**Kick-off: rail-mounted robotic welding workstation**

Structural steel fabricators weld plates and stiffeners to long beams and columns. The work is too long to feed past a standing robot, and welders are hard to find. We will build a six-axis arc welding arm that travels beside the work on a 12 m floor track, and supply it complete and ready to weld. Plan on 200 stations a year.

**Targets**
- Usable travel of at least 9.5 m, at 0.5 m/s or more.
- Reach of at least 1.8 m, from the arm's first axis to the wrist centre.
- 6 kg payload on a tool flange to ISO 9409-1-63-4-M6.
- Repeatability of ±0.3 mm at the flange, track included. Beams lie several millimetres off their drawn position, and the station must cope.
- Floor strip of 15.5 m x 1.4 m for everything but the arm and its hoses. With the arm parked, nothing higher than 3 m above the slab.
- No single lift at installation longer than 7 m or heavier than 1.5 t.
- Multi-shift work among spatter and grinding dust: IP54 for arm and electrics.
- Every axis holds its place when power fails. With the drives off, one person can free any arm joint. Stop circuits have two channels.

**It must work with**
- a 500 A water-cooled power source, 280 x 590 x 865 mm with its cooler, about 70 kg, 24 kVA
- 1.2 mm wire in 250 kg drums, 510 mm across and 780 mm high
- the customer's 380 V three-phase supply, fused at 63 A, piped shielding gas and the cell's network
- a level concrete slab that takes anchors

**Shop and suppliers**
We are a general machine builder with sheet metal, welding, machining, coating and assembly. Around us are foundries, forges, moulders, extruders, gear cutters, electronics assemblers and the usual catalogue suppliers.

## Design

## What the brief turns into

Masses by group are estimates: arm 210 kg, full drum 265 kg, cabinet 110 kg, power source 71 kg, and carriage, riser and deck 360 kg. With mast and drive, about 1.1 t travels. The worst arm case is all links level with 6 kg at the flange. The worst track case is a full drum.

## Decisions

**1. The welding equipment rides along.** If it and the cabinet stood beside the track, the wire would be dragged through more than 10 m of conduit, and seven motors' leads and the welding lead would flex in the chain. Riding along, only mains, work return, network, stop circuit and gas cross over. The price is about 0.6 t more to move.

**2. A short carriage with an overhung deck.** A carriage plate under everything would be 2,415 mm long. With 185 mm kept at each track end, travel would be 12,000 - 370 - 2,415 = 9,215 mm, which is too short. A plate 1,000 mm long between its buffer faces gives 10,630 mm. The deck then reaches 1,415 mm past the plate.
- About the far guide blocks, the deck and its load tip with roughly 4.3 kN m. Arm, riser and plate hold back about 2.8 kN m, so the near blocks are pulled upwards. Plain rollers would lift off. Size 35 profile rails with six blocks hold both ways.
- The deck's spine is 203 x 51 x 6.35 box section. At the plate's edge it sees 3.7 kN m / 50,500 mm³ = 73 MPa, against a yield of 235 MPa, without counting the deck sheet.
- Under the 25 mm plate, a cross rib leads the load out towards the far blocks, and two long ribs lead the moment back under the riser. They clear the chain tray by 7 mm and the chain by 13 mm.

**3. A bed in two 6 m halves.** One 12 m bed breaks the lift limit. Each half has two 127 x 178 x 9.5 box beams, cross members and six feet, and weighs about 1.0 t. Two doweled plates join the halves. Rail and rack joints lie away from the splice.
- Feet stand every 1,000 mm. With 8 kN at mid-span, a beam sags 8,000 x 1,000³ / (48 x 210,000 x 22 x 10⁶) = 0.04 mm.
- A 20 mm wide datum bar is ground together with the rail seats. The master rail lies against one flank and the racks against the other, so the mesh follows the rail.

**4. Rack drive, and a chain fed from the middle.** A 10 m screw would whip, and a belt would stretch. The 24-tooth pinion moves 240 mm a turn. A chain fed at mid-track is about 7 m long; fed from one end it would need roughly 12 m. Beyond its fixed end the upper run slides on glide bars.

**5. Where the arm's mass sits.** Base and turret are ductile iron, since stiffness counts there. Upper arm, elbow, neck and forearm are cast A356, since the shoulder carries them and there is no balancer. The upper arm stands beside the turret on one reducer, and the elbow brings the forearm back into the plane of the waist axis. Steel rings under the hub screws spread their load over the aluminium. Reach is 170 + 780 + √(220² + 1,041²) = 2,014 mm.

**6. The torch cable goes through the wrist.** Hung outside the arm from elbow to torch, it would swing and snag on stiffeners. The feeder sits above the elbow's axis, in line with axis 4, so the wire runs straight into the cable. The 24 mm cable passes a hollow reducer, the forearm's arch and a 34 mm wrist bore. A motor in the wrist would block that bore, so the motors of axes 5 and 6 sit in the forearm and drive by belts. Mitre gears turn the hollow spindle.

**7. Each axis: need against supply.** Needs are estimates.

| Axis | Need | Rated |
|---|---|---|
| Track | 1.1 t x 1 m/s² = 1.1 kN, plus drag | 18.6 x 10 / 0.0382 x 0.9 = 4.4 kN |
| 1 | about 130 kg m² outstretched | 860 N m: full speed in about 0.5 s |
| 2 | about 800 N m | 1,070 N m |
| 3 | about 270 N m | 410 N m |
| 4 | about 22 N m | 89 N m |
| 5 | about 15 N m with torch and sensor | 24 N m |
| 6 | 6 kg up to 0.15 m off the axis | 8.8 N m |

- The track's brake puts 30 x 10 / 0.9 = 333 N m on the gearbox, against its 450 N m. The drive must cap the motor's peak at 40 N m, which in braking puts 40 x 10 / 0.9 = 444 N m on it.
- Axes 1 to 3 have cycloidal reducers whose own angular-contact bearings carry the arm. Axes 4 to 6 have strain wave reducers with crossed roller bearings.
- The shoulder's peak of 2,690 N m, with the arm over a corner of the base, puts 2,690 / 0.424 = 6.3 kN on one base screw, little beside the 80 kN or so that an M16 of class 8.8 clamps with.

**8. Stopping and holding.** Every motor has a spring-applied brake. The shoulder's gives 16 x 141 = 2,260 N m. The safety relay ends the arc at once and lets the controller brake. After 0.5 s it cuts the brakes' supply and the drives. With the drives off, a key switch and one of six buttons at the arm's base free one joint. The key is on the cabinet's front and the buttons face the other side of the track, 1.1 m away, so a key that springs back would take two people. This one stays in its release position, and while it stands there the safety relay keeps the drives locked out. A battery in the cabinet feeds the release, also when the mains fail. Its 1.2 Ah would nominally last 1.2 / 3.4 = 0.35 h even with all six brakes freed. On the track, a limit sensor acts 5 mm past the stroke and buffers 15 mm past it. They meet ½ x 1,100 x 0.6² = 200 J, 100 J each, which their maker has yet to confirm.

**9. Beams that lie off position.** A laser seam sensor looks at the work beside the torch. Two targets on the bed calibrate it.

**10. Hoses overhead.** Conduit and dress pack hang from a swinging arm on a mast, in loops that the arm takes up as it reaches out.

## Making it, at 200 a year

- **Bed, carriage, riser, deck:** sawn sections and laser-cut S235, welded. Bed halves and carriage plate are stress-relieved and straightened, then ground and drilled, so that weld distortion is gone before the seats are cut.
- **Trays, covers, hoods, cabinet:** laser-cut and folded sheet. Each hood is one blank.
- **Eight arm castings:** sand cast with cores. The links' inner hollows rule out pressure dies; the two side covers take the same route. Walls have 2° draft, and the machined faces have stock.
- **Wrist housing, spindle case:** milled from 6061, since their bearing and gear seats leave little plain wall.
- **Tool flange, mitre hub:** turned C45, with journal and gear seat cut in one set-up.
- **Bought:** rails, racks, motors, reducers, belts, mitre gears, chain, lubricator, controls and welding equipment.

## Assembly and service

1. Set both bed halves on 24 M24 anchors, level them by the nuts, draw them together, and dowel the splice.
2. Lay the chain trays, then both rails, the master rail against the datum bar, and then the racks against its other flank. Slide on the blocks before the end stops close the rails.
3. Fit carriage plate, travel drive, riser and deck. Play in the drive plate's holes sets the mesh.
4. Set cabinet, mast, drum and power source on the deck.
5. Build the arm aside from the turret outwards, and thread its harness. Shims set the mitre mesh and the spindle's preload.
6. Bolt the arm to the riser. Add torch and sensor.
7. Lay the chain, connect, and fit covers and hoods.
8. Zero the joints with pins in their gauge holes, and calibrate on the targets.

The lubricator feeds all six blocks and a felt pinion on the rack. Filter mats come out from the cabinet's side. The release battery is tried every year with the mains off. The axis 4 belt is tensioned with its lid off.

## Check against the brief

- **Travel and speed:** met, 10.63 m against 9.5 m, and 1,490 / 60 / 10 x 0.24 = 0.6 m/s against 0.5 m/s.
- **Reach:** met, 2.01 m against 1.8 m.
- **Payload and flange:** flange met; 6 kg not yet shown in motion. With its centre close to axis 6 and 0.22 m from the flange, it takes 6 x 9.81 x (0.12 + 0.22) = 20 N m of axis 5's 24 N m. The wrist's own weight and acceleration come on top; the distance they allow is to be worked out. The longer torch set is lighter, about 3.5 kg.
- **Repeatability:** to be tested.
- **Misplaced beams:** seam sensor fitted; tracking to be tested.
- **Floor strip:** met, 13.95 x 1.24 m of 15.5 x 1.4 m, with the cabinet's doors shut and the mast's arm swung right out. The chain loop stands 0.72 m out at one end of travel, the deck 1.23 m at the other.
- **Height:** met, 2.67 m above the slab, of 3 m.
- **Lifts:** met, 6 m and about 1.0 t, of 7 m and 1.5 t.
- **Supply and equipment:** supply not shown to suffice, 36 A for the power source, 22 A for the drives and 2 A for the controls, 60 A against 63 A. The drives' share is an estimate, so this thin margin is to be measured, and the drives' power capped if it is used up. Power source and drum have their seats on the deck; gas and network come through the chain.
- **Slab:** not met as drawn. The anchors end 90 mm below the pads, in grout on the slab; they must reach into it, to a depth worked out from their pull.
- **Multi-shift work and IP54:** to be tested, and the lives of reducers and guides worked out.
- **Holding, two-channel stop:** met by design, the tightest brake giving 0.32 x 50 = 16 N m on axis 6 against the 8.8 N m of 6 kg held 0.15 m off it; to be proved on the first station.
- **Release by one person:** met by design; to be proved on the first station. One person sets the key, which stays, walks round the track and holds the button. With the carriage at mid-track that walk is longest, 2 x 6.3 + 2 = about 15 m.
- **200 a year:** processes suit it; not costed.

Weak spots, all still open, the second until a freed arm proves to sink slowly:
- The foot plates reach 100 mm from beam to anchor. Taken as plain cantilevers, they flex 0.15 mm under 8 kN. This changes as the drum empties. What it costs at the flange is to be worked out; thicker foot plates would cure it.
- Without a balancer, a freed shoulder would drop. The drives of axes 2 and 3 short their motors' windings whenever they are off, so that a freed arm sinks instead; how fast is to be worked out and tested before the first station is released. The arm must still be propped first, and both joints are stiffer to push by hand.
- At full speed all six arm motors turn above their rated 3,000 rpm: about 3,300 on axis 1, 4,000 on axes 2 and 3, 4,800 on axis 4, 5,200 on axis 5, and up to 5,900 on axis 6 when axis 5 turns too. Their torque curves must cover the needs there, or the speeds come down.
- Only the controller keeps the arm off mast, cabinet and bed. Its barred zones must be set and tried before release, and the buyer asked whether closer stops on axis 1 may bar the deck.
- Under the forearm's arch the torch cable hangs in a loop, with the length that axis 5 takes up. It reaches lower than the forearm's ends, so it can still catch on the work there. It needs a guard, which isn't drawn yet.
- The sleeve through axis 4 has a bore of 31 mm, and the 24 mm torch cable and two 6 mm leads fill it. A thicker cable doesn't fit, so the torch's maker must vouch for 24 mm at 500 A.

design.py (build123d, millimetres) builds the pieces and their assembly, and ends with product, the parts list, where each made piece names the folder of its shop programs. Part 1 of 7:

FILE: design.py
"""Rail-mounted robotic welding workstation: a six-axis arc welding arm, with its cabinet, wire drum and power source, on a 12 m floor track."""

import functools
import math
from bisect import bisect
from collections import namedtuple
from itertools import accumulate

from build123d import *


# ---------------------------------------------------------------- stock and standard parts
SHEET, PANEL, THIN_PLATE, LIGHT_PLATE, PLATE_6, PLATE_10, PLATE_13, PLATE_16, PLATE_19, PLATE_25 = 1.9, 2.28, 3.04, 4.76, 6.35, 9.53, 12.7, 15.88, 19.05, 25.4
BEND_RADIUS = {SHEET: 2.5, PANEL: 2.5, THIN_PLATE: 4, LIGHT_PLATE: 6, PLATE_10: 16}
PITCH = {3: 0.5, 4: 0.7, 5: 0.8, 6: 1, 8: 1.25, 10: 1.5, 12: 1.75, 16: 2, 20: 2.5, 24: 3}
CLEAR = {3: 3.4, 4: 4.5, 5: 5.5, 6: 6.6, 8: 9, 10: 11, 12: 13.5, 16: 17.5, 24: 26}
CAP_HEAD = {3: (5.5, 2.5), 4: (7, 3), 5: (8.5, 4), 6: (10, 5), 8: (13, 6), 10: (16, 8), 12: (18, 10), 16: (24, 14), 20: (30, 17)}  # ISO 4762: head, key
BUTTON_HEAD = {4: (7.6, 2.2, 2.5), 5: (9.5, 2.75, 3), 6: (10.5, 3.3, 4)}  # ISO 7380: head, height, key
NUT, THIN_NUT, WELD_NUT = {6: (10, 5.2), 24: (36, 21.5)}, {24: (36, 12)}, {8: (14, 6.5), 10: (17, 8)}  # ISO 4032, ISO 4035, DIN 929: flats, height
WELD_HOLE, CLINCH_HOLE, CLINCH_BODY = {8: 10.5, 10: 12.5}, {4: 5.4, 5: 6.4, 6: 8.7}, {4: (7.9, 2), 5: (8.7, 2), 6: (11, 4)}
EARTH_STUD, LUG_T, LUG_L, EARTH_WASHER_T, MAIN_EARTH_D, EARTH_D = 6, 1, 22, 0.7, 8, 5  # leads of 16 and 6 mm2
SEAL_CORD, SEAL_DEPTH, SEAL_WIDTH = 2, 1.55, 2.65  # O-rings are squeezed by 22%, and fill 76% of their grooves
DRAFT, STOCK, PLAY, PRESS, LEAD_IN = 2, 3, 0.05, 0.02, 0.5  # of sand castings; machining stock; a side, in running fits; interference; chamfers
BOND = 0.03  # play in a seat that is bonded with anaerobic retaining compound
EDGE_BREAK, RELIEF_L, FINGER = 0.3, 10, 15  # on cut edges that a hand meets; shorter edges lie in corner reliefs; smaller holes take no finger


def ring(pcd, count, start=0.0):
    return [(pcd / 2 * math.cos(a), pcd / 2 * math.sin(a)) for a in (math.radians(start + 360 * k / count) for k in range(count))]


def grid(xs, ys):
    return [(x, y) for x in xs for y in ys]


def square(across, along=None):
    return grid((-across / 2, across / 2), (-(along or across) / 2, (along or across) / 2))


def moved(points, x, y):
    return [(p[0] + x, p[1] + y, *p[2:]) for p in points]


def spaced(length, pitch):
    """Places at even steps along a length, half a step from each end."""
    return [pitch * (k + 0.5) for k in range(round(length / pitch))]


# ---------------------------------------------------------------- bed
TRACK, SECTION, STROKE, BED_HALF = 12000, 6000, 10630, 375
BEAM_W, BEAM_H, BEAM_WALL, BEAM_R, BEAM_Z = 127, 177.8, 9.525, 19, 75
BEAM_Y, BEAM_INNER, BEAM_TOP = BED_HALF - BEAM_W / 2, BED_HALF - BEAM_W, BEAM_Z + BEAM_H
SEAT_H = 25  # each section is stress-relieved, straightened and clamped level on its six feet, as on the floor; its seats are then ground instead of planed
SEAT_TOP = BEAM_TOP + SEAT_H
FOOT_PITCH, FOOT_W, FOOT_HALF, ANCHOR_Y, ANCHOR_TOP, ANCHOR_L, PAD_W, PAD_L = 1000, 150, 520, 475, 110, 200, 140, 150
STATIONS, TARGET_STATIONS = spaced(TRACK, FOOT_PITCH), (2500, 9500)
CROSS_W, CROSS_H, CROSS_WALL = 76.2, 101.6, 6.35
TRAY_Z = BEAM_Z + CROSS_H
SPLICE_L, SPLICE_H, SPLICE_SCREWS, SPLICE_Z = 320, 130, (60, 100, 140), 164
SPLICE_HOLES, SUPPLY_SCREWS, BED_EARTH = grid(SPLICE_SCREWS, (-40, 40)), [(0, -50), (0, 50)], (125, 0)
SPLICE_DOWELS, DRAW_HOLE_X = [(80, 55), (120, -55)], 40
END_SCREWS = grid((-BEAM_Y, BEAM_Y), (110, 218))
END_BOTTOM, END_TOP, END_SILL, END_GAP = 70, 390, 325, 255
HOOD_W, HOOD_TOP, HOOD_FLAT, HOOD_DEPTH, HOOD_LIP, HOOD_BOTTOM, HOOD_FLANGE, HOOD_SCREW_Z = 300, 183, 124, 205, 59, 12, 30, 140
HOOD_SCREW_X = HOOD_W / 2 + 19
TARGET_OUT, TARGET_X, TARGET_W, TARGET_Z, TARGET_TOP = 55, -45, 160, 116, 258
COVER_L, COVER_GAP, COVER_BOTTOM, COVER_TOP, COVER_LIP, COVER_PITCH, COVER_SCREW_Z = 1000, 2, 250, 395, 52, 250, 265
RAIL_W, RAIL_H, RAIL_PITCH, RAIL_START, RAIL_L, RAIL_FLOOR, RAIL_STRIP = 34, 29, 80, 160, 3920, 17, 0.3  # profile rail, size 35
MID_RAIL_L = TRACK - 2 * (RAIL_START + RAIL_L)
BLOCK_W, BLOCK_L, BLOCK_H, BLOCK_HOLES, BLOCK_PORT = 70, 112, 55, square(50), 47
RACK_L, RACK_W, RACK_BACK, RACK_PITCH_LINE, RACK_HOLE, RACK_HOLE_PITCH, RACK_START, RACK_FLOOR = 1000, 29, 274.5, 26, 11, 125, 500, 20
DATUM_Y, DATUM_H, DATUM_PLUG, DATUM_PITCH = (RAIL_W / 2, BEAM_Y - RACK_BACK), 4, 10, 250  # master rail and racks lie against the ground flanks of this bar
TOOTH_PITCH, PINION_TEETH, FELT_TEETH = 10, 24, 18
RACK_MODULE = TOOTH_PITCH / math.pi
STOP_X, STOP_FOOT, STOP_W, STOP_H, STOP_POST_W, STOP_T, BUFFER_D, BUFFER_L = 100, (15, 145), 68, 74, 57.15, 31.75, 63, 70
STOP_SCREWS, STOP_DOWELS = [(x, 0) for x in spaced(RAIL_START, RAIL_PITCH)], [(40, -23), (40, 23)]
FLAG_Y, FLAG_H, FLAG_X0, FLAG_X1, FLAG_SCREWS = -262, 40, 125, 195, [(80, 0), (100, 0)]
TRAY_L, TRAY_W, TRAY_H, TRAY_LIP, TRAY_Y, TRAY_OVERHANG, TRAY_SCREW_Y = 2000, 220, 104, 18, -105, 545, (-45, 45)
CHAIN_W, CHAIN_H, CHAIN_R, CHAIN_LOOP_X, CHAIN_FIXED_X, CHAIN_MOVING_X, CHAIN_END_L, CHAIN_TAB = 180, 64, 165, -520, 5540, -130, 65, 30
CHAIN_SCREWS = [(CHAIN_END_L + CHAIN_TAB / 2, y) for y in (-75, 75)]
IN_CHAIN = {"work return": (22, -48), "mains": (24, -20), "network": (8, 4), "stop": (9, 18), "gas": (6, 32)}  # diameter, place across
FEED_TRAY_X, FEED_SLOT_X = 4000, 5760
TRAY_TOP, TRAY_CAP_L = TRAY_Z + TRAY_H, 150
TRAY_CAP_SCREWS = [(TRAY_Y + y, TRAY_TOP + 22) for y in (-80, 80)]
GLIDE_XS, GLIDE_L, GLIDE_H, GLIDE_WEB, GLIDE_TOP, GLIDE_FOOT = (6880, 8880), 1998, CHAIN_H - 0.5, 107, 62, 34
GLIDE_SCREWS = [x for x in STATIONS if GLIDE_XS[0] - GLIDE_L / 2 < x < GLIDE_XS[1] + GLIDE_L / 2]

# ---------------------------------------------------------------- carriage
CARRIAGE_Z, CARRIAGE_T = SEAT_TOP + BLOCK_H, 25
CARRIAGE_TOP = CARRIAGE_Z + CARRIAGE_T
CARRIAGE_LAND = 0.2  # between the ground seats of the blocks the underside stays as rolled
CARRIAGE_UNDER = CARRIAGE_Z - CARRIAGE_LAND
CARRIAGE_X0, CARRIAGE_X1, CARRIAGE_HALF, TONGUE_X, TONGUE_HALF = 185, 1185, 355, 90, 240
BLOCKS = grid((300, 685, 1070), (-BEAM_Y, BEAM_Y))  # the outer ones stay on the rails until the buffers are flat
BLOCK_PINS = grid([x + way * 30 for x, _ in BLOCKS[::4] for way in (-1, 1)], (BEAM_Y - BLOCK_W / 2 - 4,))  # the datum of the master blocks
OIL_PORTS, DISTRIBUTOR_AT, DISTRIBUTOR_H, DISTRIBUTOR_SCREWS = moved(BLOCKS, BLOCK_PORT, 0), (830, -235), 24, [(0, -42), (0, 42)]
LIMIT_SWITCHES, LIMIT_L, LIMIT_H = [(CARRIAGE_X0 + 15, FLAG_Y), (CARRIAGE_X1 - 15, FLAG_Y)], 37, 20  # each meets its flag 5 beyond the stroke
BLOCK_SCREWS, BLOCK_CBORE = [p for at in BLOCKS for p in moved(BLOCK_HOLES, *at)], 9
DRIVE_X, DRIVE_Y = 670, RACK_BACK - RACK_PITCH_LINE - RACK_MODULE * PINION_TEETH / 2
DRIVE_SCREWS, GEARBOX_SCREWS, GEARBOX_FLANGE, GEARBOX_PILOT, GEARBOX_NOSE, GEARBOX_H, GEARBOX_CBORE = square(208, 120), ring(165, 4, 45), 142, 130, 100, 150, 11
FELT_X, FELT_Y = 820, RACK_BACK - RACK_PITCH_LINE - RACK_MODULE * FELT_TEETH / 2
GUARD_X0, GUARD_X1, GUARD_Y0, GUARD_Y1, GUARD_Z, GUARD_FLANGE, GUARD_SCREWS = 612, 866, 156, 243, 260, 28, [(640, 140), (838, 140)]
ARM_X, RISER_H, RISER_PLATE, RISER_TUBE, RISER_TOP_T = 350, 209, 400, 280, 25
RISER_WALL_H = RISER_H - PLATE_19 - RISER_TOP_T
ARM_Z = CARRIAGE_TOP + RISER_H
RISER_SCREWS, BASE_SCREWS, BASE_DOWELS = square(344, 200), square(300), [(0, -180), (0, 180)]
OUTRIGGER, OUTRIGGER_WALL, OUTRIGGER_Z, OUTRIGGER_X0, OUTRIGGER_X1, POST_H, POST_TILT = 57.15, 3.175, 474, -410, 440, 200, 25
OUTRIGGER_Y = (RISER_TUBE + OUTRIGGER) / 2
SPACER_W, SPACER_H, SPACER_X = 50.8, 34.925, 118
BRACKET_X0, BRACKET_X1, BRACKET_Y0, BRACKET_Y1, BRACKET_Z = -185, 146, -230, 70, CARRIAGE_TOP + SPACER_H
BRACKET_SCREWS = [(SPACER_X, y) for y in (-190, 30)]
LUBRICATOR_AT, LUBRICATOR_SCREWS = (668, -232), [(-78, 20), (78, 20)]
DECK_X0, DECK_X1, DECK_HALF, DECK_WALL, DECK_END_WALL, DECK_WALL_X = 895, 2600, 325, 66, 140, 950
SPINE_X0, SPINE_X1, SPINE_W, SPINE_H, SPINE_WALL, DECK_FOOT_HALF, RIB_W, RIB_WALL, RIB_REACH, RIB_XS = 800, 2580, 203.2, 50.8, 6.35, 150, 50.8, 4.763, 245, (1440, 1960, 2400)
DECK_SCREW_XS = (830, 1050, 1155)
DECK_SCREWS = grid(DECK_SCREW_XS, (-127, 127))
CROSS_RIB_X, CROSS_RIB_W, CROSS_RIB_H, CROSS_RIB_L = sum(DECK_SCREW_XS[1:]) / 2, 63.5, 44.45, 470  # under the carriage plate, where the overhung deck bears on it
LONG_RIB_YS, LONG_RIB_W, LONG_RIB_H, LONG_RIB_L = (-65, 65), 25.4, 76.2, 770
SPINE_Z = CARRIAGE_TOP + PLATE_13
DECK_Z = SPINE_Z + SPINE_H
DECK_TOP = DECK_Z + LIGHT_PLATE
DECK_EARTH = (1100, 235)
DUCT_X, DUCT_W, DUCT_H, DUCT_Y0, DUCT_Y1, DUCT_FLANGE = 972, 105, 65, -190, 300, 22
DUCT_SCREWS = grid((-DUCT_W / 2 - 13, DUCT_W / 2 + 13), (DUCT_Y0 + 20, DUCT_Y1 - 20))
TROUGH_X0, TROUGH_X1, TROUGH_W, TROUGH_Z, TROUGH_H, TROUGH_SCREWS = 255, 1300, 76, 452, 84, [(x, 472) for x in (1000, 1250)]

# ---------------------------------------------------------------- what stands on the deck
CAB_X, CAB_Y, CAB_W, CAB_D, CAB_H, CAB_FOOT_H, CAB_FLANGE, SHELF_Z = 1086, -268, 600, 458, 870, 40, 30, 594
CAB_FEET = grid((50, CAB_W - 50), (50, CAB_D - 50))
CAB_EYES = [(40, 40), (CAB_W - 40, CAB_D - 40)]
CAB_SCREW_IN, STRIP_W = 18, 145
RIB_Z, CAB_RIB_W, TAB_Y0, TAB_Y1, TAB_PLAY = 390, 28, 16, 210, 0.15  # shelf and rib are welded into slots of the left side
FRONT_SCREWS = grid((CAB_SCREW_IN, CAB_W - CAB_SCREW_IN), (40, 300, SHELF_Z - 40, SHELF_Z + 30, CAB_H - 30))
Door = namedtuple("Door", "x0 z0 z1 lap hinges")  # lap: how far it reaches over the front above its opening
UPPER_DOOR, LOWER_DOOR = Door(26, SHELF_Z + 2, CAB_H - 3, 16, (680, 790)), Door(STRIP_W, 26, SHELF_Z - 2, 26, (110, 490))  # the lower one swings out over the deck's wall
DOOR_X1, DOOR_LAP, DOOR_GAP, DOOR_SWING, GASKET_W, GASKET_T = 566, 16, 3, 120, 10, 4.5
DOOR_BACK = THIN_PLATE + DOOR_GAP
DOOR_FACE = DOOR_BACK + THIN_PLATE
HINGE_D, HINGE_L, HINGE_PIN_L, LOCK_BARREL, CAM_L = 13, 30, 18, 11, 45
HINGE_X, HINGE_OUT = DOOR_X1 + HINGE_D / 2 + 1, THIN_PLATE + HINGE_D / 2 + 0.5
BACK_SCREWS = grid((CAB_SCREW_IN, CAB_W - CAB_SCREW_IN), (40, CAB_H / 2, CAB_H - 40))
HATCH_AT, HATCH_W, HATCH_H = (336, 622), 186, 408
HATCH_SCREWS = moved(square(HATCH_W - 20, HATCH_H - 20), *HATCH_AT)
BLANKS, BLANK, BLANK_RIM = moved(square(94, 84), 86, 186), 60, 5
REGULATOR_AT, REGULATOR_SCREWS = (62, 765), [(-36, 0), (36, 0)]
FAN_AT, OUTLET_AT, FILTER_W, FILTER_HOLE, FILTER_T, FILTER_SCREWS, FAN_D, PENDANT_AT = (126, 160), (126, 744), 204, 177, 8, square(190), 70, (60, 430)  # ahead of the drum, where a hand reaches the mats
SWITCH_HOLE = 22.5  # IEC 60947-5-1
ISOLATOR_AT, KEY_AT, STOP_AT, LOWER_KNOB_AT, UPPER_KNOB_AT, BUTTON_AT, LAMP_AT = (96, 505), (96, 432), (96, 356), (325, 530), (322, 630), (68, 680), (464, 794)
HANDLE_AT, HANDLE_SCREWS = (205, 300), [(0, -48), (0, 48)]
Unit = namedtuple("Unit", "w h d places")  # on the back panel
DRIVE = Unit(66, 200, 190, [(78 + 74 * k, 450) for k in range(7)])
CONTROLLER, RESISTOR, FILTER = Unit(220, 130, 150, [(150, 190)]), Unit(60, 200, 50, [(500, 180)]), Unit(80, 180, 90, [(390, 180)])
TERMINALS, EARTH_BAR, UPPER_ROW = Unit(150, 40, 60, [(285, 298)]), Unit(120, 24, 36, [(360, 45)]), 735
BREAKER, SOURCE_BREAKER, DRIVE_BREAKER, SUPPLY_BREAKER = (Unit(18 * poles, 90, 80, [(x, UPPER_ROW)]) for poles, x in ((4, 76), (3, 149), (3, 213), (2, 268)))
CONTACTOR, SAFETY_RELAY, SUPPLY, FUSES = Unit(56, 90, 95, [(324, UPPER_ROW)]), Unit(90, 100, 115, [(404, UPPER_ROW)]), Unit(64, 125, 120, [(487, UPPER_ROW)]), Unit(44, 100, 100, [(545, UPPER_ROW)])
COMPUTER, TRACK_CELL, BATTERY = Unit(60, 170, 150, [(300, 158)]), Unit(24, 40, 30, [(550, 296)]), Unit(240, 60, 60, [(404, 618)])  # the battery lies behind the shelf's rear edge
UNITS, EAR = (DRIVE, CONTROLLER, RESISTOR, FILTER, TERMINALS, EARTH_BAR, BREAKER, SOURCE_BREAKER, DRIVE_BREAKER, SUPPLY_BREAKER, CONTACTOR, SAFETY_RELAY, SUPPLY, FUSES, COMPUTER, TRACK_CELL, BATTERY), 3
ENTRY_AT, ENTRY_SIZE, ENTRY_T = (172, 282), (170, 250), 8
ENTRY_SCREWS = moved(square(ENTRY_SIZE[0] + 20, ENTRY_SIZE[1] - 20), *ENTRY_AT)
UPPER_EARTH, FRONT_EARTH, LOWER_EARTH, SIDE_EARTH, BACK_EARTH = (500, 820), (110, 80), (500, 330), (340, 52), (520, 36)
UNIT_SCREWS = [(x, z + side * (unit.h / 2 + 8)) for unit in UNITS for x, z in unit.places for side in (-1, 1)]
MAST_AT, MAST_W, MAST_WALL, MAST_H, MAST_SCREWS = (1440, 256), 76.2, 3.175, 1940, square(130, 84)
PACK_CLIPS, CLIP_OUT, CLIP_REACH = [(-14, z) for z in (300, 1000, 1700)], 18, 30  # on the mast's far face
PIVOT_D, PIVOT_COLLAR, HUB_D, HUB_FLAT, HUB_H, SWING_W, SWING_L, HOOK_H, HOOK_EYE = 20, 32, 69, 26, 80, 44.45, 400, 105, 52
PIVOT_TOP = PIVOT_COLLAR + HUB_H + 0.3  # the cap seats on the pivot, so that its screw doesn't load the balls
DRUM_AT, DRUM_D, DRUM_H, CONE_H, CONE_TOP_D = (1962, 12), 510, 780, 330, 116
CLEAT_ANGLES, CLEAT_SCREW = (50, 130, 230, 310), 34
CLEAT_HOLES = [(CLEAT_SCREW, -16), (CLEAT_SCREW, 16)]
SOURCE_X, SOURCE_Y, SOURCE_W, SOURCE_D, COOLER_H, SOURCE_H = 2390, -280, 280, 590, 345, 520
SOURCE_LANES = {"work return": (22, -305), "mains": (18, -284), "stop": (6, -271), "control": (6, -264), "sensor": (6, -257), "gas": (6, -250)}  # diameter, place across the deck
LANE_H, CLAMP_X, CLAMP_L, CLAMP_H, CLAMP_Y0, CLAMP_Y1, CLAMP_SCREWS = 14, 1712, 44, 28, -319, -230, [(-11, -241), (11, -241)]
SOURCE_SCREWS = grid((-SOURCE_W / 2 - 14, SOURCE_W / 2 + 14), (90, SOURCE_D - 60))

# ---------------------------------------------------------------- arm: x forward, y to the left, z up, each link from its own axis
SHOULDER_X, SHOULDER_Z, UPPER_ARM_L, ELBOW_RISE, FOREARM_REACH, FLANGE_X = 170, 450, 780, 220, 1041, 120
RANGES = {"waist": (-170, 170), "shoulder": (-100, 160), "elbow": (-92, 83), "roll": (-170, 170), "bend": (-125, 125), "spin": (-360, 360)}
OVERRUN, DOG_HALF, STOP_PAD_D, STOP_PAD_H = 3, 18, 15, 8  # the hard stops of axes 1 to 3 lie so many degrees beyond the ranges
ZERO_D, ZERO_DEPTH = 3, 5  # a pair of holes across each joint takes the pins of the zeroing gauge
Servo = namedtuple("Servo", "flange pilot pcd screw length shaft shaft_l")  # catalogue sizes
TRACK_SERVO, BIG_SERVO, ELBOW_SERVO = Servo(180, 114.3, 200, 12, 235, 35, 79), Servo(130, 110, 145, 8, 205, 22, 55), Servo(100, 95, 115, 8, 200, 19, 45)
ROLL_SERVO, WRIST_SERVO = Servo(60, 50, 70, 5, 130, 14, 30), Servo(40, 30, 46, 4, 112, 8, 25)

BASE_D, BASE_H, BASE_WALL, BASE_DECK, BASE_SEAT, BASE_BORE, BASE_LUG_H = 376, 169, 12, 70, 95, 90, 32
BOX_X0, BOX_X1, BOX_HALF, BOX_H, TUNNEL_HALF, TUNNEL_H, BOX_WALL = -370, -275, 125, 116, 62, 92, 10
BOX_WINDOW, BOX_Z = (190, 66), 58
CONNECTOR_PLATE, CONNECTOR_SCREWS = (226, 98), square(210, 82)
BOARD_AT, BOARD_W, BOARD_H, BOARD_T, BOARD_SCREWS, CELL_PEGS, STANDOFF_H = (38, 0), 104, 58, 1.6, square(96, 50), [(-12.25, 24), (34.25, 12)], 12
BRAKE_PLUGS, BACKUP_PLUG, INLET_PLUG = [(14 * (k - 2.5), -22) for k in range(6)], (45.25, 6), (-32.5, 19.5)
RELEASE_SWITCHES, RELEASE_HOLE, RELEASE_H = [(x, 3) for x, _ in BRAKE_PLUGS], 9, 5  # on the side of the board that faces the plate
RELEASE_BUTTONS = moved([(x, -y) for x, y in RELEASE_SWITCHES], *BOARD_AT)
SOCKETS, SOCKET_HOLE, BASE_EARTH = [(-72, -8), (-36, -8)], 22.5, (-52, 21)
TURRET_Z, TURRET_D, TURRET_TOP, CHAMBER_D, CHAMBER_TOP = 172, 364, 255, 176, 226
WAIST_PILOT, WAIST_FLANGE, WAIST_FLANGE_T, WAIST_CARRIER = 210, 250, 22, 170  # hollow cycloidal reducer, size 100
WAIST_CASE_SCREWS, WAIST_CARRIER_SCREWS = ring(232, 12, 15), ring(136, 12, 15)
WAIST_CASE_DOWEL, WAIST_CARRIER_DOWEL = ring(232, 1), ring(136, 1)
WAIST_STOP_R, WAIST_STOP_Z, WAIST_LUG_H, WAIST_BUSH_D, WAIST_BUSH_L = 208, 180, 32, 34, 38
GEAR_MODULE, CENTRE_TEETH, MOTOR_TEETH, GEAR_Z, GEAR_FACE, BACKLASH = 2, 80, 26, 203, 18, 0.1
WAIST_MOTOR_X = -GEAR_MODULE * (CENTRE_TEETH + MOTOR_TEETH) / 2
TUBE_D, TUBE_BORE, TUBE_FLANGE, TUBE_BOTTOM, TUBE_SCREWS = 55, 48, 78, 110, ring(68, 4, 45)
TUBE_SEAL, TUBE_SEAL_Z, TUBE_RING_Z, PINION_WELL = (TUBE_D, 68, 8), TUBE_BOTTOM + 2, TURRET_TOP - 10, 62
EAR_R, EAR_IN, EAR_OUT, EYE_AT, GREASE_PORTS = 128, 34, 55, (22, -96), [(50, -56), (48, 65)]
GUIDE_X, GUIDE_Y, GUIDE_Z, GLAND_THREAD, GLAND_BORE = -112, -95, TURRET_TOP + 52, 32, 24
GUIDE_SCREWS = [(GUIDE_X + 34, GUIDE_Y + y) for y in (-11, 11)]
# Cycloidal reducers of shoulder and elbow, and their seats. Levels are measured from the arm's middle plane toward the upper arm
Joint = namedtuple("Joint", "servo motor_face face pilot pilot_l flange flange_t case_screws case_screw output output_face hub_screws hub_screw hub_d hub_in hub_floor hub_out pocket ports")
SHOULDER = Joint(BIG_SERVO, 3, 40, 190, 12, 244, 26, tuple(ring(218, 12, 15)), 12, 150, 128, tuple(p for a in (-33, -11, 11, 33) for p in ring(116, 3, 90 + a)), 12, 210, 88, 160, 175, 184, ((0, -78), (0, 78)))
ELBOW = Joint(ELBOW_SERVO, 3, 37, 150, 10, 190, 22, tuple(ring(172, 12, 15)), 8, 116, 106, tuple(p for a in (-28, 0, 28) for p in ring(86, 3, 90 + a)), 10, 174, 80, 130, 142, 144, ((0, -59), (0, 59)))
SEAT_DEPTH, CLAMP_RING_T = 5, PLATE_6
CASE_DOWEL, HUB_DOWEL = {SHOULDER: ring(218, 1, 90), ELBOW: ring(172, 1, 90)}, {SHOULDER: ring(116, 1, 270), ELBOW: ring(86, 1, 270)}
# A steel segment on each reducer's flange stops a dog on the upper arm. ends: where the dog then stands, in the reducer's plane; screws: the case screws that hold it
Stop = namedtuple("Stop", "t ends screws dog_in dog_out")
SEGMENTS = {SHOULDER: Stop(PLATE_19, (90 - RANGES["shoulder"][0] + OVERRUN, 450 - RANGES["shoulder"][1] - OVERRUN), SHOULDER.case_screws[6:10], 128, 160),
            ELBOW: Stop(PLATE_16, (RANGES["elbow"][1] + OVERRUN - 90, 270 + RANGES["elbow"][0] - OVERRUN), ELBOW.case_screws[:6], 101, 128)}
UPPER_ARM_ROWS = [(45, 96, 168, -72, 72, 4, 0), (120, 114, 196, -72, 72, 4, 0), (210, 140, 217, -66, 66, 4, 0), (390, 152, 224, -59, 59, 4, 0), (570, 147, 220, -55, 55, 4, 0), (675, 118, 188, -54, 54, 4, 0), (748, 90, 140, -52, 52, 4, 0)]
UPPER_ARM_WALL, CORE_WINDOWS, COVER_PAD, HOSE_PADS, HOSE_COVER = 8, (290, 490), 226, (205, 255, 525, 575), (235, 545)
HOSE_D, HOSE_OUT, HOSE_SCREWS, HOSE_CLAMPS = 30, 17, (-37, 37), HOSE_PADS[::3]
HOSE_COVER_SCREWS, HOSE_CLAMP_SCREWS = grid(HOSE_SCREWS, HOSE_PADS[1:3]), grid(HOSE_SCREWS, HOSE_CLAMPS)
ROLL_D, ROLL_X0, ROLL_WALL_X, ROLL_X1, ROLL_ROOM, ROLL_PILOT, ELBOW_R, ELBOW_IN, ELBOW_OUT, SIDE_PAD = 190, 160, 228, 255, 164, 80, 101, 30, 50, 99
ROLL_CASE, ROLL_OUTPUT, ROLL_FACE, ROLL_SHAFT, ROLL_BORE, NECK_PILOT = 112, 142, 300, 45, 36, 100  # hollow strain wave gear, size 32
ROLL_CASE_SCREWS, NECK_SCREWS, ROLL_CASE_DOWEL, NECK_DOWEL, FOREARM_DOWEL = ring(98, 8, 22.5), ring(132, 8, 22.5), ring(98, 1), ring(132, 1, 180), [(0, 38)]
ROLL_PLATE_SCREWS, ROLL_LID_SCREWS, ROLL_LID_DOWELS, ROLL_SPLIT = ring(178, 4)[2:], ring(178, 4)[:2] + ring(178, 2, 135), ring(178, 1, 110) + ring(178, 1, 340), 26
ROLL_SHAFT_END, ROLL_PULLEY_SCREWS = 171, ring(40.5, 6)
ROLL_MOTOR_OFFSET, ROLL_MOTOR_ANGLE, ROLL_BELT_X, ROLL_PLATE = 59.5, 225, 174, PLATE_10
ROLL_SLEEVE_D, ROLL_SLEEVE_BORE, ROLL_SLEEVE_FLANGE, ROLL_SLEEVE_SCREWS = 34, 31, 56, ring(46, 3, 45)
PAD_SCREWS = grid((186, 212), (ELBOW_RISE - 28, ELBOW_RISE - 4))
FEEDER_X0, FEEDER_X1, FEEDER_Y0, FEEDER_Z0, FEEDER_Z1, FEEDER_SCREWS, WIRE_DROP = 0, 104, -20, 150, 240, grid((22, 82), (ELBOW_RISE - 28, ELBOW_RISE - 4)), 3
TORCH_CABLE_D, DRESS_PACK_D, DRESS_PACK_AT = 24, 32, (62, 196)
JBOX_X0, JBOX_X1, JBOX_Z0, JBOX_Z1, JBOX_D, JBOX_HOSE = 45, 226, 142, 246, 50, (120, 220)
JBOX_WINDOW, JBOX_WINDOW_D, JBOX_OUTLETS, JBOX_OUTLET_D, JBOX_EARTH = (116, 213), 44, [(68, -JBOX_D / 2), (100, -JBOX_D / 2)], 22, (62, 228)
WINDOW_LEADS, OUTLET_LEADS = ((8, 12), (0, 12)), ((-3.5, 0), (3.5, 0))  # from the middle of each grommet
NECK_SKIRT, NECK_X0, NECK_FLANGE_X, NECK_X1, NECK_BORE, FOREARM_PILOT, FOREARM_SCREWS = 168, 259, 316, 545, 60, 48, square(50)
NECK_END = 120
WRIST_X = FOREARM_REACH - NECK_X1
FOREARM_SIDE = [(44, -22, 34), (200, -110, -120), (320, -190, -200), (WRIST_X, 0, 54), (112, 70, 62), (48, 58, 38)]
FOREARM_HALF, FORK_HALF, FORK_X, FOREARM_WALL_X, CHANNEL_TOP, SIDE_COVER_H, SIDE_COVER_WALL = 62, 43.5, 315, 26, 34, 25, 4.5
FOREARM_WINDOW = [(80, 52, 12), (252, 52, 12), (252, 80, 12), (112, 100, 18), (80, 88, 12)]
LEAD_HOLE, LEAD_HOLE_AT, LEAD_WALL = 24, (100, 0), FOREARM_WINDOW[0][1] - FOREARM_WINDOW[0][2] - CHANNEL_TOP
SIDE_SCREWS = [(34, -26), (34, 68), (260, 22), (300, 73), (424, -11), (432, 46)]  # all outside the belts
BEND_MOTOR_AT, SPIN_MOTOR_AT, MOTOR_PLATE_SCREWS, MOTOR_SPACER, BELT_Y = (222, 65), (162, 65), [(-11, -37), (11, -37)], PLATE_6, 76
# Each prong holds a flat strain wave gear of size 20: the right one bends the wrist, the left one turns the hollow spindle through a pair of mitre gears
PRONG_CASE, PRONG_FLANGE, PRONG_OUTPUT, PRONG_PILOT, PRONG_SCREWS, BEND_SCREWS, BEND_DOWEL, SHAFT_D = 70, 88, 52, 16, ring(80, 8, 22.5), ring(27, 6), [(-22, 0)], 8
WRIST_HALF, WRIST_X1, WRIST_FLAT, WRIST_BORE, MOUTH_X, GEAR_FLOOR = 41, 50, 30, 34, 20, 24  # the wrist is open from behind up to its mouth, ahead of axis 5
EAR_BEARING, SPINDLE_BEARING, EAR_BEARING_Z = (25, 37, 7), (50, 65, 7), WRIST_BORE / 2 + 0.5  # 6805 and 6810
MITRE_MODULE, MITRE_TEETH, MITRE_FACE, MITRE_WEB, MITRE_SEAT, MITRE_BORE, MITRE_HUB, MITRE_SCREWS, SHIM_T = 1.5, 44, 8, 28, 38, 38, 54, ring(44, 8, 22.5), 0.3
SPINDLE_PILOT, SPINDLE_X1, SPINDLE_SCREWS, SPINDLE_GRIP = 72, 104, square(64), 14
SPINDLE_SEAT = SPINDLE_X1 - SPINDLE_BEARING[2] - SHIM_T  # the floor of the front bearing's seat
FLANGE_D, FLANGE_PILOT, FLANGE_SCREWS, FLANGE_PIN = 80, 40, ring(63, 4, 45), ring(63, 1)  # ISO 9409-1-63-4-M6
MOUNT_D, MOUNT_L, MOUNT_FLAT, TORCH_SCREWS = 84, 32, 39, ring(62, 4)
MOUNT_SCREWS = moved(square(16), FLANGE_X + MOUNT_L / 2, 0)
SHOCK_END, NECK_BEND_X, NECK_BEND_R, NECK_ANGLE, NOZZLE_L = 330, 680, 60, 62, 72
SENSOR_AT, SENSOR_TILT, SENSOR_SIZE, SENSOR_SCREWS = (425, 62), 33, (165, 62, 52), [(-55, 0), (-15, 0)]
Pulley = namedtuple("Pulley", "teeth bore width")  # HTD 3M
ROLL_PULLEYS, BEND_PULLEYS, SPIN_PULLEYS = (Pulley(32, 14, 10), Pulley(64, ROLL_SHAFT, 10)), (Pulley(22, 8, 7), Pulley(32, 8, 7)), (Pulley(24, 8, 7), Pulley(24, 8, 7))
BELT_PITCH, BELT_T = 3, 1.6

# Planes whose z runs along an axis or out of a face
FLAT, SIDE, FRONT = Plane.XY, Plane.XZ, Plane.YZ  # z up; z toward -y; z toward +x
SHOULDER_AXIS = Plane((SHOULDER_X, 0, SHOULDER_Z), (1, 0, 0), (0, -1, 0))
ELBOW_AXIS = Plane((0, 0, UPPER_ARM_L), (1, 0, 0), (0, -1, 0))
ROLL_AXIS = Plane((0, 0, ELBOW_RISE), (0, 1, 0), (1, 0, 0))
BEND_AXIS = Plane((WRIST_X, 0, 0), (1, 0, 0), (0, -1, 0))
BOX_FACE = Plane((BOX_X0, 0, BOX_Z), (0, -1, 0), (-1, 0, 0))
ALONG_UPPER_ARM = Plane((0, 0, 0), (0, 0, 1), (1, 0, 0))
ADD, CUT, KEEP = Mode.ADD, Mode.SUBTRACT, Mode.INTERSECT


# ================================================================ features: each is called inside a BuildPart; levels are taken along the plane's z
Bored = namedtuple("Bored", "kind at way d depth through head")
BORED = []


def piece(build):
    """Builds a piece once, and keeps the list of its drilled, tapped and reamed holes with it."""
    @functools.cache
    @functools.wraps(build)
    def built(*sizes):
        first = len(BORED)
        part = build(*sizes)
        part.holes, BORED[first:] = BORED[first:], []
        return part
    return built


def outline(corners):
    """A polygon through (x, y), or (x, y, radius) for a round corner."""
    points, marks = [Vector(*c[:2]) for c in corners], []
    for k, corner in enumerate(corners):
        here, radius = points[k], corner[2] if len(corner) > 2 else 0
        back, on = (points[k - 1] - here).normalized(), (points[(k + 1) % len(points)] - here).normalized()
        half = math.radians(back.get_angle(on)) / 2
        reach = radius / math.tan(half)
        marks.append((here + back * reach, here + (back + on).normalized() * (radius / math.sin(half) - radius), here + on * reach) if radius else (here, here, here))
    edges = []
    for before, mark in zip(marks[-1:] + marks, marks):
        edges += [Edge.make_line(before[2], mark[0])] if (before[2] - mark[0]).length > 1e-6 else []
        edges += [Edge.make_three_point_arc(*mark)] if mark[0] is not mark[2] else []
    return Face(Wire(edges))


def wrap(circles, inset=0.0):
    """The outline that a string takes round circles (x, y, radius), counter-clockwise; a negative radius is a hollow."""
    circles = [(x, y, r - inset) for x, y, r in circles]
    normals = [math.atan2(b[1] - a[1], b[0] - a[0]) - math.acos((a[2] - b[2]) / math.dist(a[:2], b[:2])) for a, b in zip(circles, circles[1:] + circles[:1])]
    on = lambda c, a: (c[0] + c[2] * math.cos(a), c[1] + c[2] * math.sin(a))
    edges = []
    for k, circle in enumerate(circles):
        a, b = normals[k - 1], normals[k]
        turn = (b - a) % math.tau if circle[2] > 0 else -((a - b) % math.tau)
        edges += [Edge.make_three_point_arc(on(circle, a), on(circle, a + turn / 2), on(circle, b)), Edge.make_line(on(circle, b), on(circles[(k + 1) % len(circles)], b))]
    return Face(Wire(edges))


def rectangle(x0, x1, y0, y1, radius=0):
    return [(x0, y0, radius), (x1, y0, radius), (x1, y1, radius), (x0, y1, radius)]


def centred(w, h, radius=0, at=(0, 0)):
    return rectangle(at[0] - w / 2, at[0] + w / 2, at[1] - h / 2, at[1] + h / 2, radius)


def slot(a, b, width):
    return wrap([(*a, width / 2), (*b, width / 2)])


def prism(plane, shape, z0, z1, mode=ADD, taper=0):
    """Extrudes an outline (corners or a face), or a tuple of them, from level z0 to z1."""
    faces = [s if isinstance(s, Face) else outline(s) for s in (shape if isinstance(shape, tuple) else (shape,))]
    faces = [plane.offset(z0).location * (f if f.normal_at().Z * (z1 - z0) > 0 else -f) for f in faces]
    extrude(faces, abs(z1 - z0), taper=taper, mode=mode)


def turned(plane, profile, mode=ADD, at=((0, 0),)):
    """Revolves a profile of (diameter, level) about the plane's z, at each of the points."""
    solid = Solid.revolve(Plane.XZ.location * outline([(d / 2, z, *r) for d, z, *r in profile]), 360, Axis.Z)
    add([plane.location * Pos(x, y) * solid for x, y in at], mode=mode)


def disc(plane, d, z0, z1, mode=ADD, at=((0, 0),), bore=0):
    turned(plane, [(bore, z0), (d, z0), (d, z1), (bore, z1)], mode, at)


def seat(plane, d, z0, z1, at=((0, 0),)):
    """A bore from its mouth at z0, with a lead-in."""
    turned(plane, [(0, z0), (d + 2 * LEAD_IN, z0), (d, z0 + math.copysign(LEAD_IN, z1 - z0)), (d, z1), (0, z1)], CUT, at)


def hole(kind, plane, points, d, z0, z1, steps, through, head=None):
    way = math.copysign(1, z1 - z0)
    turned(plane, [(0, z0)] + [(across, z0 + way * deep) for across, deep in steps], CUT, points)
    BORED.extend(Bored(kind, tuple(plane.from_local_coords((x, y, z0))), tuple(plane.z_dir * way), d, abs(z1 - z0), through, head) for x, y in points)


def drilled(plane, points, d, z0, z1, head=None):
    """Through holes from z0 to z1; head: the counterbore's diameter and depth."""
    mouth = [(head[0], 0), head, (d, head[1])] if head else [(d, 0)]
    hole("drill", plane, points, d, z0, z1, mouth + [(d, abs(z1 - z0)), (0, abs(z1 - z0))], True, head)


def tapped(plane, points, size, z0, z1, through=False):
    """Threads from z0 to z1; a blind one is drilled three pitches deeper."""
    deep, core = abs(z1 - z0), round(size - PITCH[size], 1)
    drill_end = [] if through else [(core, deep), (core, deep + 3 * PITCH[size])]
    hole("tap", plane, points, size, z0, z1, [(size, 0), (size, deep), *drill_end, (0, deep if through else deep + 3 * PITCH[size] + 0.3 * core)], through)


def reamed(plane, points, d, z0, z1, through=False):
    """A blind one is drilled 1 deeper."""
    floor = abs(z1 - z0) + (0 if through else 1)
    hole("ream", plane, points, d, z0, z1, [(d, 0), (d, floor), (0, floor if through else floor + 0.3 * d)], through)


def zero_hole(point, outward):
    reamed(Plane(point, z_dir=outward), [(0, 0)], ZERO_D, 0, -ZERO_DEPTH)


def sector(r0, r1, start, end):
    """The part of a ring between two angles."""
    inner, outer = ([ring(2 * r, 1, a)[0] for a in (start, (start + end) / 2, end)] for r in (r0, r1))
    return Face(Wire([Edge.make_line(inner[0], outer[0]), Edge.make_three_point_arc(*outer), Edge.make_line(outer[2], inner[2]), Edge.make_three_point_arc(*inner[::-1])]))


def strip(plane, path, t, z0, z1):
    """Bent sheet: one face follows the path, and the thickness lies to its left."""
    points, r = [Vector(*p) for p in path], BEND_RADIUS[t]
    ways = [(b - a).normalized() for a, b in zip(points, points[1:])]
    near, far = [], []
    for point, before, after in zip(points, ways[:1] + ways, ways + ways[-1:]):
        turn, mean = before.cross(after).Z, before + after
        other = point + Vector(-mean.Y, mean.X) * (t / (1 + before.dot(after)))
        radii = (0, 0) if abs(turn) < 1e-9 else (r + t, r) if turn > 0 else (r, r + t)
        near.append((point.X, point.Y, radii[0]))
        far.append((other.X, other.Y, radii[1]))
    prism(plane, near + far[::-1], z0, z1)


def brushed(cut, t):
    """A sheet piece with its outline and openings broken on both faces; it keeps its shape as cut, for the laser"""
    across = lambda edge: edge.geom_type == GeomType.LINE and math.isclose(edge.length, t, abs_tol=1e-4)
    with BuildPart() as part:
        add(cut)
        rims = [face for face in part.faces() if any(map(across, face.edges()))]
        chamfer([edge for face in rims for edge in face.edges() if edge.length > (math.pi * FINGER if edge.is_closed else RELIEF_L) and not across(edge)], EDGE_BREAK)
    part.part.as_cut = cut
    return part.part


def face_rim(part, plane, level):
    """The outer edges of the flat faces at a level."""
    return ShapeList(edge for face in part.faces().filter_by(plane) if abs(plane.to_local_coords(face.center()).Z - level) < 0.01 for edge in face.outer_wire().edges())


def bore_edges(part, d):
    return part.edges().filter_by(GeomType.CIRCLE).filter_by(lambda edge: math.isclose(2 * edge.radius, d, abs_tol=0.01))


def deburr(edges):
    """Sawn and milled edges that a hand meets are broken at the bench"""
    chamfer(list(dict.fromkeys(edges)), EDGE_BREAK)


def seal_groove(pilot, level):
    disc(FLAT, pilot + 1, level - SEAL_WIDTH / 2, level + SEAL_WIDTH / 2, CUT, bore=pilot - 2 * SEAL_DEPTH)


def box_tube(plane, w, h, wall, z0, z1, radius=None):
    radius = radius or 2 * wall
    prism(plane, centred(w, h, radius), z0, z1)
    prism(plane, centred(w - 2 * wall, h - 2 * wall, radius - wall), z0, z1, CUT)


def tooth_flank(module, teeth, backlash):
    """(radius, half angle) up one flank of a 20 degree involute tooth, from root to tip."""
    pitch, pressure = module * teeth / 2, math.radians(20)
    base, root, tip = pitch * math.cos(pressure), pitch - 1.25 * module, pitch + module
    involute = lambda r: math.tan(a := math.acos(min(base / r, 1))) - a
    low = max(base, root)
    radii = ([root] if root < base else []) + [low + (tip - low) * k / 4 for k in range(5)]
    return [(r, (math.pi * module / 2 - backlash) / (2 * pitch) + involute(pitch) - involute(r)) for r in radii]


def gear(module, teeth, backlash=BACKLASH, phase=0.0):
    """The outline of a spur gear; a tooth lies on +x, or so many teeth further on."""
    flank, edges, polar = tooth_flank(module, teeth, backlash), [], lambda r, a: (r * math.cos(a), r * math.sin(a))
    for k in range(teeth):
        middle, step = (k + phase) * math.tau / teeth, math.tau / teeth
        up, down = [polar(r, middle - a) for r, a in flank], [polar(r, middle + a) for r, a in flank[::-1]]
        edges += [Edge.make_line(*up[:2])] if len(up) > 5 else []
        edges += [Edge.make_spline(up[-5:]), Edge.make_three_point_arc(up[-1], polar(flank[-1][0], middle), down[0]), Edge.make_spline(down[:5])]
        edges += [Edge.make_line(*down[-2:])] if len(up) > 5 else []
        edges.append(Edge.make_three_point_arc(down[-1], polar(flank[0][0], middle + step / 2), polar(flank[0][0], middle + step - flank[0][1])))
    return Face(Wire(edges))


def section(x, y0, y1, z0, z1, n, mid, slope):
    """A link's outline across x: y0 to y1 wide at height mid, z0 to z1 high; n says how full it is. Both halves lean in from mid by slope, the draft."""
    y, half, edges = (y0 + y1) / 2, (y1 - y0) / 2, []
    for high in (z1 - mid, z0 - mid):
        lean, turns = min(slope * abs(high), 0.6 * half), [k * math.pi / 400 for k in range(401)]
        rise = [abs(math.sin(t)) ** (2 / n) if 0 < k < 400 else 0 for k, t in enumerate(turns)]
        fine = [Vector(x, y + (half - lean * r) * math.copysign(abs(math.cos(t)) ** (2 / n), math.cos(t)), mid + high * r) for t, r in zip(turns, rise)]
        run = [0, *accumulate((b - a).length for a, b in zip(fine, fine[1:]))]
        spots = [(bisect(run, s := run[-1] * k / 12) - 1, s) for k in range(1, 12)]
        points = [fine[0], *(fine[i] + (fine[i + 1] - fine[i]) * ((s - run[i]) / (run[i + 1] - run[i])) for i, s in spots), fine[-1]]
        edges.append(Edge.make_spline(points, [Vector(0, -lean, way * high).normalized() * (run[-1] / 12) for way in (1, -1)], parameters=list(range(13)), scale=False))
    return Wire(edges)


def lofted(plane, rows, x0, x1, wall=0.0, count=16):
    """A smooth solid from x0 to x1 through rows (x, y0, y1, z0, z1, n, mid); with a wall, the room inside it."""
    rates = [[(v - u) / (b[0] - a[0]) for u, v in zip(a, b)] for a, b in zip(rows, rows[1:])]
    slopes = [rates[0], *([2 * p * q / (p + q) if p * q > 0 else 0 for p, q in zip(a, b)] for a, b in zip(rates, rates[1:])), rates[-1]]
    wires = []
    for x in (x0 + (x1 - x0) * i / (count - 1) for i in range(count)):
        k = min(bisect([r[0] for r in rows], x), len(rows) - 1) - 1
        h = rows[k + 1][0] - rows[k][0]
        t = (x - rows[k][0]) / h
        _, y0, y1, z0, z1, n, mid = [(1 + 2 * t) * (1 - t) ** 2 * a + t * (1 - t) ** 2 * h * p + t * t * (3 - 2 * t) * b + t * t * (t - 1) * h * q for a, b, p, q in zip(rows[k], rows[k + 1], slopes[k], slopes[k + 1])]
        wires.append(plane.location * section(x, y0 + wall, y1 - wall, z0 + wall, z1 - wall, n, mid, math.tan(math.radians(DRAFT))))
    return Solid.make_loft(wires)


def hexagon(flats):
    return ring(flats / math.cos(math.pi / 6), 6)


def lean(height):
    """What the draft takes off a diameter over this height."""
    return 2 * height * math.tan(math.radians(DRAFT))


def servo_screws(servo):
    return ring(servo.pcd, 4, 45)


# ================================================================ bed
def both_ends(points):
    """A section is drilled alike at its two ends."""
    return points + [(SECTION - x, y) for x, y in points]


def either_side(points):
    return points + [(-x, y) for x, y in points]


@piece
def make_beam():
    """Its outer face looks toward -y."""
    with BuildPart() as part:
        box_tube(FRONT, BEAM_W, BEAM_H, BEAM_WALL, 0, SECTION, BEAM_R)
        middle = BEAM_Z + BEAM_H / 2
        hoods = [(x + side * HOOD_SCREW_X, HOOD_SCREW_Z - middle) for x in spaced(SECTION, FOOT_PITCH) for side in (-1, 1)]
        tapped(SIDE, hoods, 6, BEAM_W / 2, BEAM_W / 2 - BEAM_WALL, through=True)
        tapped(SIDE, both_ends(moved(SPLICE_HOLES, 0, SPLICE_Z - middle)), 8, -BEAM_W / 2, BEAM_WALL - BEAM_W / 2, through=True)
        reamed(SIDE, both_ends([(x, SPLICE_Z - middle - down) for x, down in SPLICE_DOWELS]), 10, -BEAM_W / 2, BEAM_WALL - BEAM_W / 2, through=True)
        drilled(SIDE, both_ends([(DRAW_HOLE_X, 0)]), CLEAR[12], BEAM_W / 2, BEAM_W / 2 - BEAM_WALL)  # for the clamp that draws the two sections together
        deburr(face_rim(part, FRONT, 0) + face_rim(part, FRONT, SECTION) + bore_edges(part, CLEAR[12]))
    return part.part

def rail_seat(with_rack):
    """Its outer edge looks toward -y; ground and drilled after welding."""
    with BuildPart() as part:
        prism(FLAT, rectangle(0, SECTION, -BEAM_W / 2, BEAM_W / 2), 0, SEAT_H)
        tapped(FLAT, [(x, 0) for x in spaced(SECTION, RAIL_PITCH)], 8, SEAT_H, SEAT_H - 16)
        tapped(SIDE, [(x, COVER_SCREW_Z - BEAM_TOP) for x in spaced(SECTION, COVER_PITCH)], 6, BEAM_W / 2, BEAM_W / 2 - 12)
        reamed(FLAT, both_ends(STOP_DOWELS), 10, SEAT_H, SEAT_H - 13)
        if with_rack:
            prism(FLAT, rectangle(RAIL_START, SECTION - RAIL_START, *DATUM_Y), SEAT_H, PLATE_25)
            tapped(FLAT, [(x, BEAM_Y - RACK_BACK + RACK_HOLE) for x in spaced(SECTION, RACK_HOLE_PITCH)], 8, SEAT_H, SEAT_H - 16)
        else:
            tapped(FLAT, both_ends(moved(FLAG_SCREWS, 0, BEAM_Y + FLAG_Y)), 6, SEAT_H, SEAT_H - 12)
    return part.part


@piece
def make_rail_seat():
    return rail_seat(False)


@piece
def make_rack_seat():
    return rail_seat(True)


@piece
def make_datum_bar():
    """Plug-welded on the rack seat, and ground with it"""
    with BuildPart() as part:
        prism(FLAT, rectangle(RAIL_START, SECTION - RAIL_START, *DATUM_Y), 0, DATUM_H)
        drilled(FLAT, [(x, sum(DATUM_Y) / 2) for x in range(DATUM_PITCH, SECTION, DATUM_PITCH)], DATUM_PLUG, DATUM_H, 0)
    return part.part


@piece
def make_beam_cap():
    with BuildPart() as part:
        prism(FLAT, centred(BEAM_W - 2 * BEAM_WALL - 2 * PLAY, BEAM_H - 2 * BEAM_WALL - 2 * PLAY, BEAM_R - BEAM_WALL), 0, PLATE_13)
        tapped(FLAT, [(0, z - BEAM_Z - BEAM_H / 2) for _, z in END_SCREWS[:2]], 10, PLATE_13, 0, through=True)
    return part.part


@piece
def make_cross_member():
    with BuildPart() as part:
        box_tube(SIDE, CROSS_W, CROSS_H, CROSS_WALL, -BEAM_INNER, BEAM_INNER)
        tapped(FLAT, [(0, TRAY_Y + y) for y in TRAY_SCREW_Y], 6, CROSS_H / 2, CROSS_H / 2 - CROSS_WALL, through=True)
    return part.part


@piece
def make_foot_plate():
    with BuildPart() as part:
        prism(FLAT, centred(FOOT_W, 2 * FOOT_HALF, 20), 0, PLATE_19)
        disc(FLAT, 28, 0, PLATE_19, CUT, [(0, -ANCHOR_Y), (0, ANCHOR_Y)])
    return brushed(part.part, PLATE_19)


@piece
def make_floor_pad():
    with BuildPart() as part:
        prism(FLAT, centred(PAD_W, PAD_L, 12), 0, PLATE_16)
        disc(FLAT, CLEAR[24], 0, PLATE_16, CUT)
    return part.part


@piece
def make_splice_plate():
    with BuildPart() as part:
        prism(FLAT, centred(SPLICE_L, SPLICE_H + 10, 10), 0, PLATE_13)
        disc(FLAT, CLEAR[8] + 0.5, 0, PLATE_13, CUT, either_side(SPLICE_HOLES))
        reamed(FLAT, either_side(SPLICE_DOWELS), 10, PLATE_13, 0, through=True)
        tapped(FLAT, SUPPLY_SCREWS + [BED_EARTH], 6, PLATE_13, 0, through=True)
    return brushed(part.part, PLATE_13)


def end_plate(notch):
    with BuildPart() as part:
        prism(FRONT, [(-BED_HALF - SHEET, END_BOTTOM, 4), (BED_HALF + SHEET, END_BOTTOM, 4), (BED_HALF + SHEET, END_TOP, 4), (END_GAP, END_TOP, 4), (END_GAP, END_SILL, 6), *notch, (-BED_HALF - SHEET, END_TOP, 4)], 0, PLATE_10)
        disc(FRONT, CLEAR[10], 0, PLATE_10, CUT, END_SCREWS)
    return part.part


@piece
def make_near_end_plate():
    """Notched for the chain tray."""
    left, right = (TRAY_Y + way * (TRAY_W / 2 + TRAY_LIP + 6) for way in (1, -1))
    return brushed(end_plate([(left, END_SILL, 4), (left, TRAY_Z, 6), (right, TRAY_Z, 6), (right, END_TOP, 4)]), PLATE_10)


@piece
def make_far_end_plate():
    with BuildPart() as part:
        add(end_plate([(-END_GAP, END_SILL, 6), (-END_GAP, END_TOP, 4)]))
        tapped(FRONT, TRAY_CAP_SCREWS, 6, 0, PLATE_10, through=True)
    return brushed(part.part, PLATE_10)


def hood(for_target):
    """Stands against the beam's face, y = 0, over the floor, z = 0."""
    half, bend = HOOD_W / 2, BEND_RADIUS[SHEET] + SHEET
    with BuildPart() as part:
        strip(FRONT, [(-3, HOOD_TOP), (-HOOD_FLAT, HOOD_TOP), (-HOOD_DEPTH, HOOD_LIP), (-HOOD_DEPTH, HOOD_BOTTOM)], SHEET, bend - half, half - bend)
        strip(SIDE, [(half, HOOD_TOP - 20), (half, HOOD_TOP), (-half, HOOD_TOP), (-half, HOOD_TOP - 20)], SHEET, 8, HOOD_FLAT - 6)
        for way in (1, -1):
            cheek = [(-bend, HOOD_BOTTOM), (-bend, HOOD_TOP - bend), (2 - HOOD_FLAT, HOOD_TOP - bend), (1 - HOOD_DEPTH, HOOD_LIP - 1), (1 - HOOD_DEPTH, HOOD_BOTTOM)]
            prism(FRONT, cheek, way * half, way * (half - SHEET))
            strip(FLAT, [(way * half, -20), (way * half, -SHEET), (way * (half + HOOD_FLANGE), -SHEET)][::way], SHEET, HOOD_BOTTOM, HOOD_TOP - 8)
        disc(SIDE, 8, 0, SHEET, CUT, [(-HOOD_SCREW_X, HOOD_SCREW_Z), (HOOD_SCREW_X, HOOD_SCREW_Z)])
        if for_target:
            slope = Plane((0, -HOOD_FLAT, HOOD_TOP), (1, 0, 0), Vector(0, HOOD_LIP - HOOD_TOP, HOOD_DEPTH - HOOD_FLAT))
            prism(slope, centred(TARGET_W + 10, 30, 3, (TARGET_X, -56)), 1, -SHEET - 1, CUT)
    return brushed(part.part, SHEET)


@piece
def make_hood():
    return hood(False)


@piece
def make_target_hood():
    return hood(True)


@piece
def make_target():
    """Calibration target for the seam sensor; an anchor's nut clamps its foot."""
    with BuildPart() as part:
        strip(FRONT, [(-TARGET_OUT, TARGET_Z - BEAM_Z + 10), (-TARGET_OUT, 0), (30, 0)], LIGHT_PLATE, -28, 28)
        prism(SIDE, rectangle(TARGET_X - TARGET_W / 2, TARGET_X + TARGET_W / 2, TARGET_Z - BEAM_Z, TARGET_TOP - BEAM_Z, 8), TARGET_OUT, TARGET_OUT - LIGHT_PLATE)
        disc(SIDE, 44, TARGET_OUT, TARGET_OUT - LIGHT_PLATE, CUT, [(TARGET_X + 8, (TARGET_Z + TARGET_TOP) / 2 - BEAM_Z)])
        disc(FLAT, CLEAR[24], 0, LIGHT_PLATE, CUT)
    return part.part


def rail_cover(length):
    with BuildPart() as part:
        strip(FRONT, [(COVER_LIP - SHEET, COVER_TOP), (-SHEET, COVER_TOP), (-SHEET, COVER_BOTTOM)], SHEET, COVER_GAP / 2, length - COVER_GAP / 2)
        disc(SIDE, 8, 0, SHEET, CUT, [(x, COVER_SCREW_Z) for x in spaced(length, COVER_PITCH)])
    return brushed(part.part, SHEET)


@piece
def make_rail_cover():
    return rail_cover(COVER_L)


@piece
def make_short_rail_cover():
    return rail_cover(COVER_L / 2)


def chain_tray(start, fed=False):
    half = TRAY_W / 2
    with BuildPart() as part:
        strip(FRONT, [(-half - TRAY_LIP, TRAY_H - PANEL), (-half, TRAY_H - PANEL), (-half, 0), (half, 0), (half, TRAY_H - PANEL), (half + TRAY_LIP, TRAY_H - PANEL)], PANEL, start, TRAY_L - 2)
        disc(FLAT, 8, 0, PANEL, CUT, grid(spaced(TRAY_L, FOOT_PITCH), TRAY_SCREW_Y))
        for way in (1, -1):  # slots that let spatter and water out
            prism(SIDE, tuple(slot((x - 14, TRAY_H * 0.62), (x + 14, TRAY_H * 0.62), 12) for x in spaced(TRAY_L, 125)), way * half, way * (half - PANEL), CUT)
        if fed:
            disc(FLAT, CLINCH_HOLE[5], 0, PANEL, CUT, moved(CHAIN_SCREWS, CHAIN_FIXED_X - FEED_TRAY_X, 0))
            prism(FLAT, centred(200, 130, 20, (FEED_SLOT_X - FEED_TRAY_X, 0)), 0, PANEL, CUT)
    return brushed(part.part, PANEL)


@piece
def make_chain_tray():
    return chain_tray(0)


@piece
def make_long_chain_tray():
    return chain_tray(-TRAY_OVERHANG)


@piece
def make_feed_tray():
    return chain_tray(0, fed=True)


@piece
def make_tray_cap():
    """Closes the tray's far end; its flange lies on the end plate, x = 0."""
    top, half = TRAY_TOP + 1, TRAY_W / 2 - PANEL - 2
    with BuildPart() as part:
        strip(SIDE, [(-TRAY_CAP_L - 30, top - 30), (-TRAY_CAP_L, top), (0, top), (0, top + 36)], PANEL, -TRAY_Y - half, half - TRAY_Y)
        disc(FRONT, CLEAR[6], 0, -PANEL, CUT, TRAY_CAP_SCREWS)
    return part.part
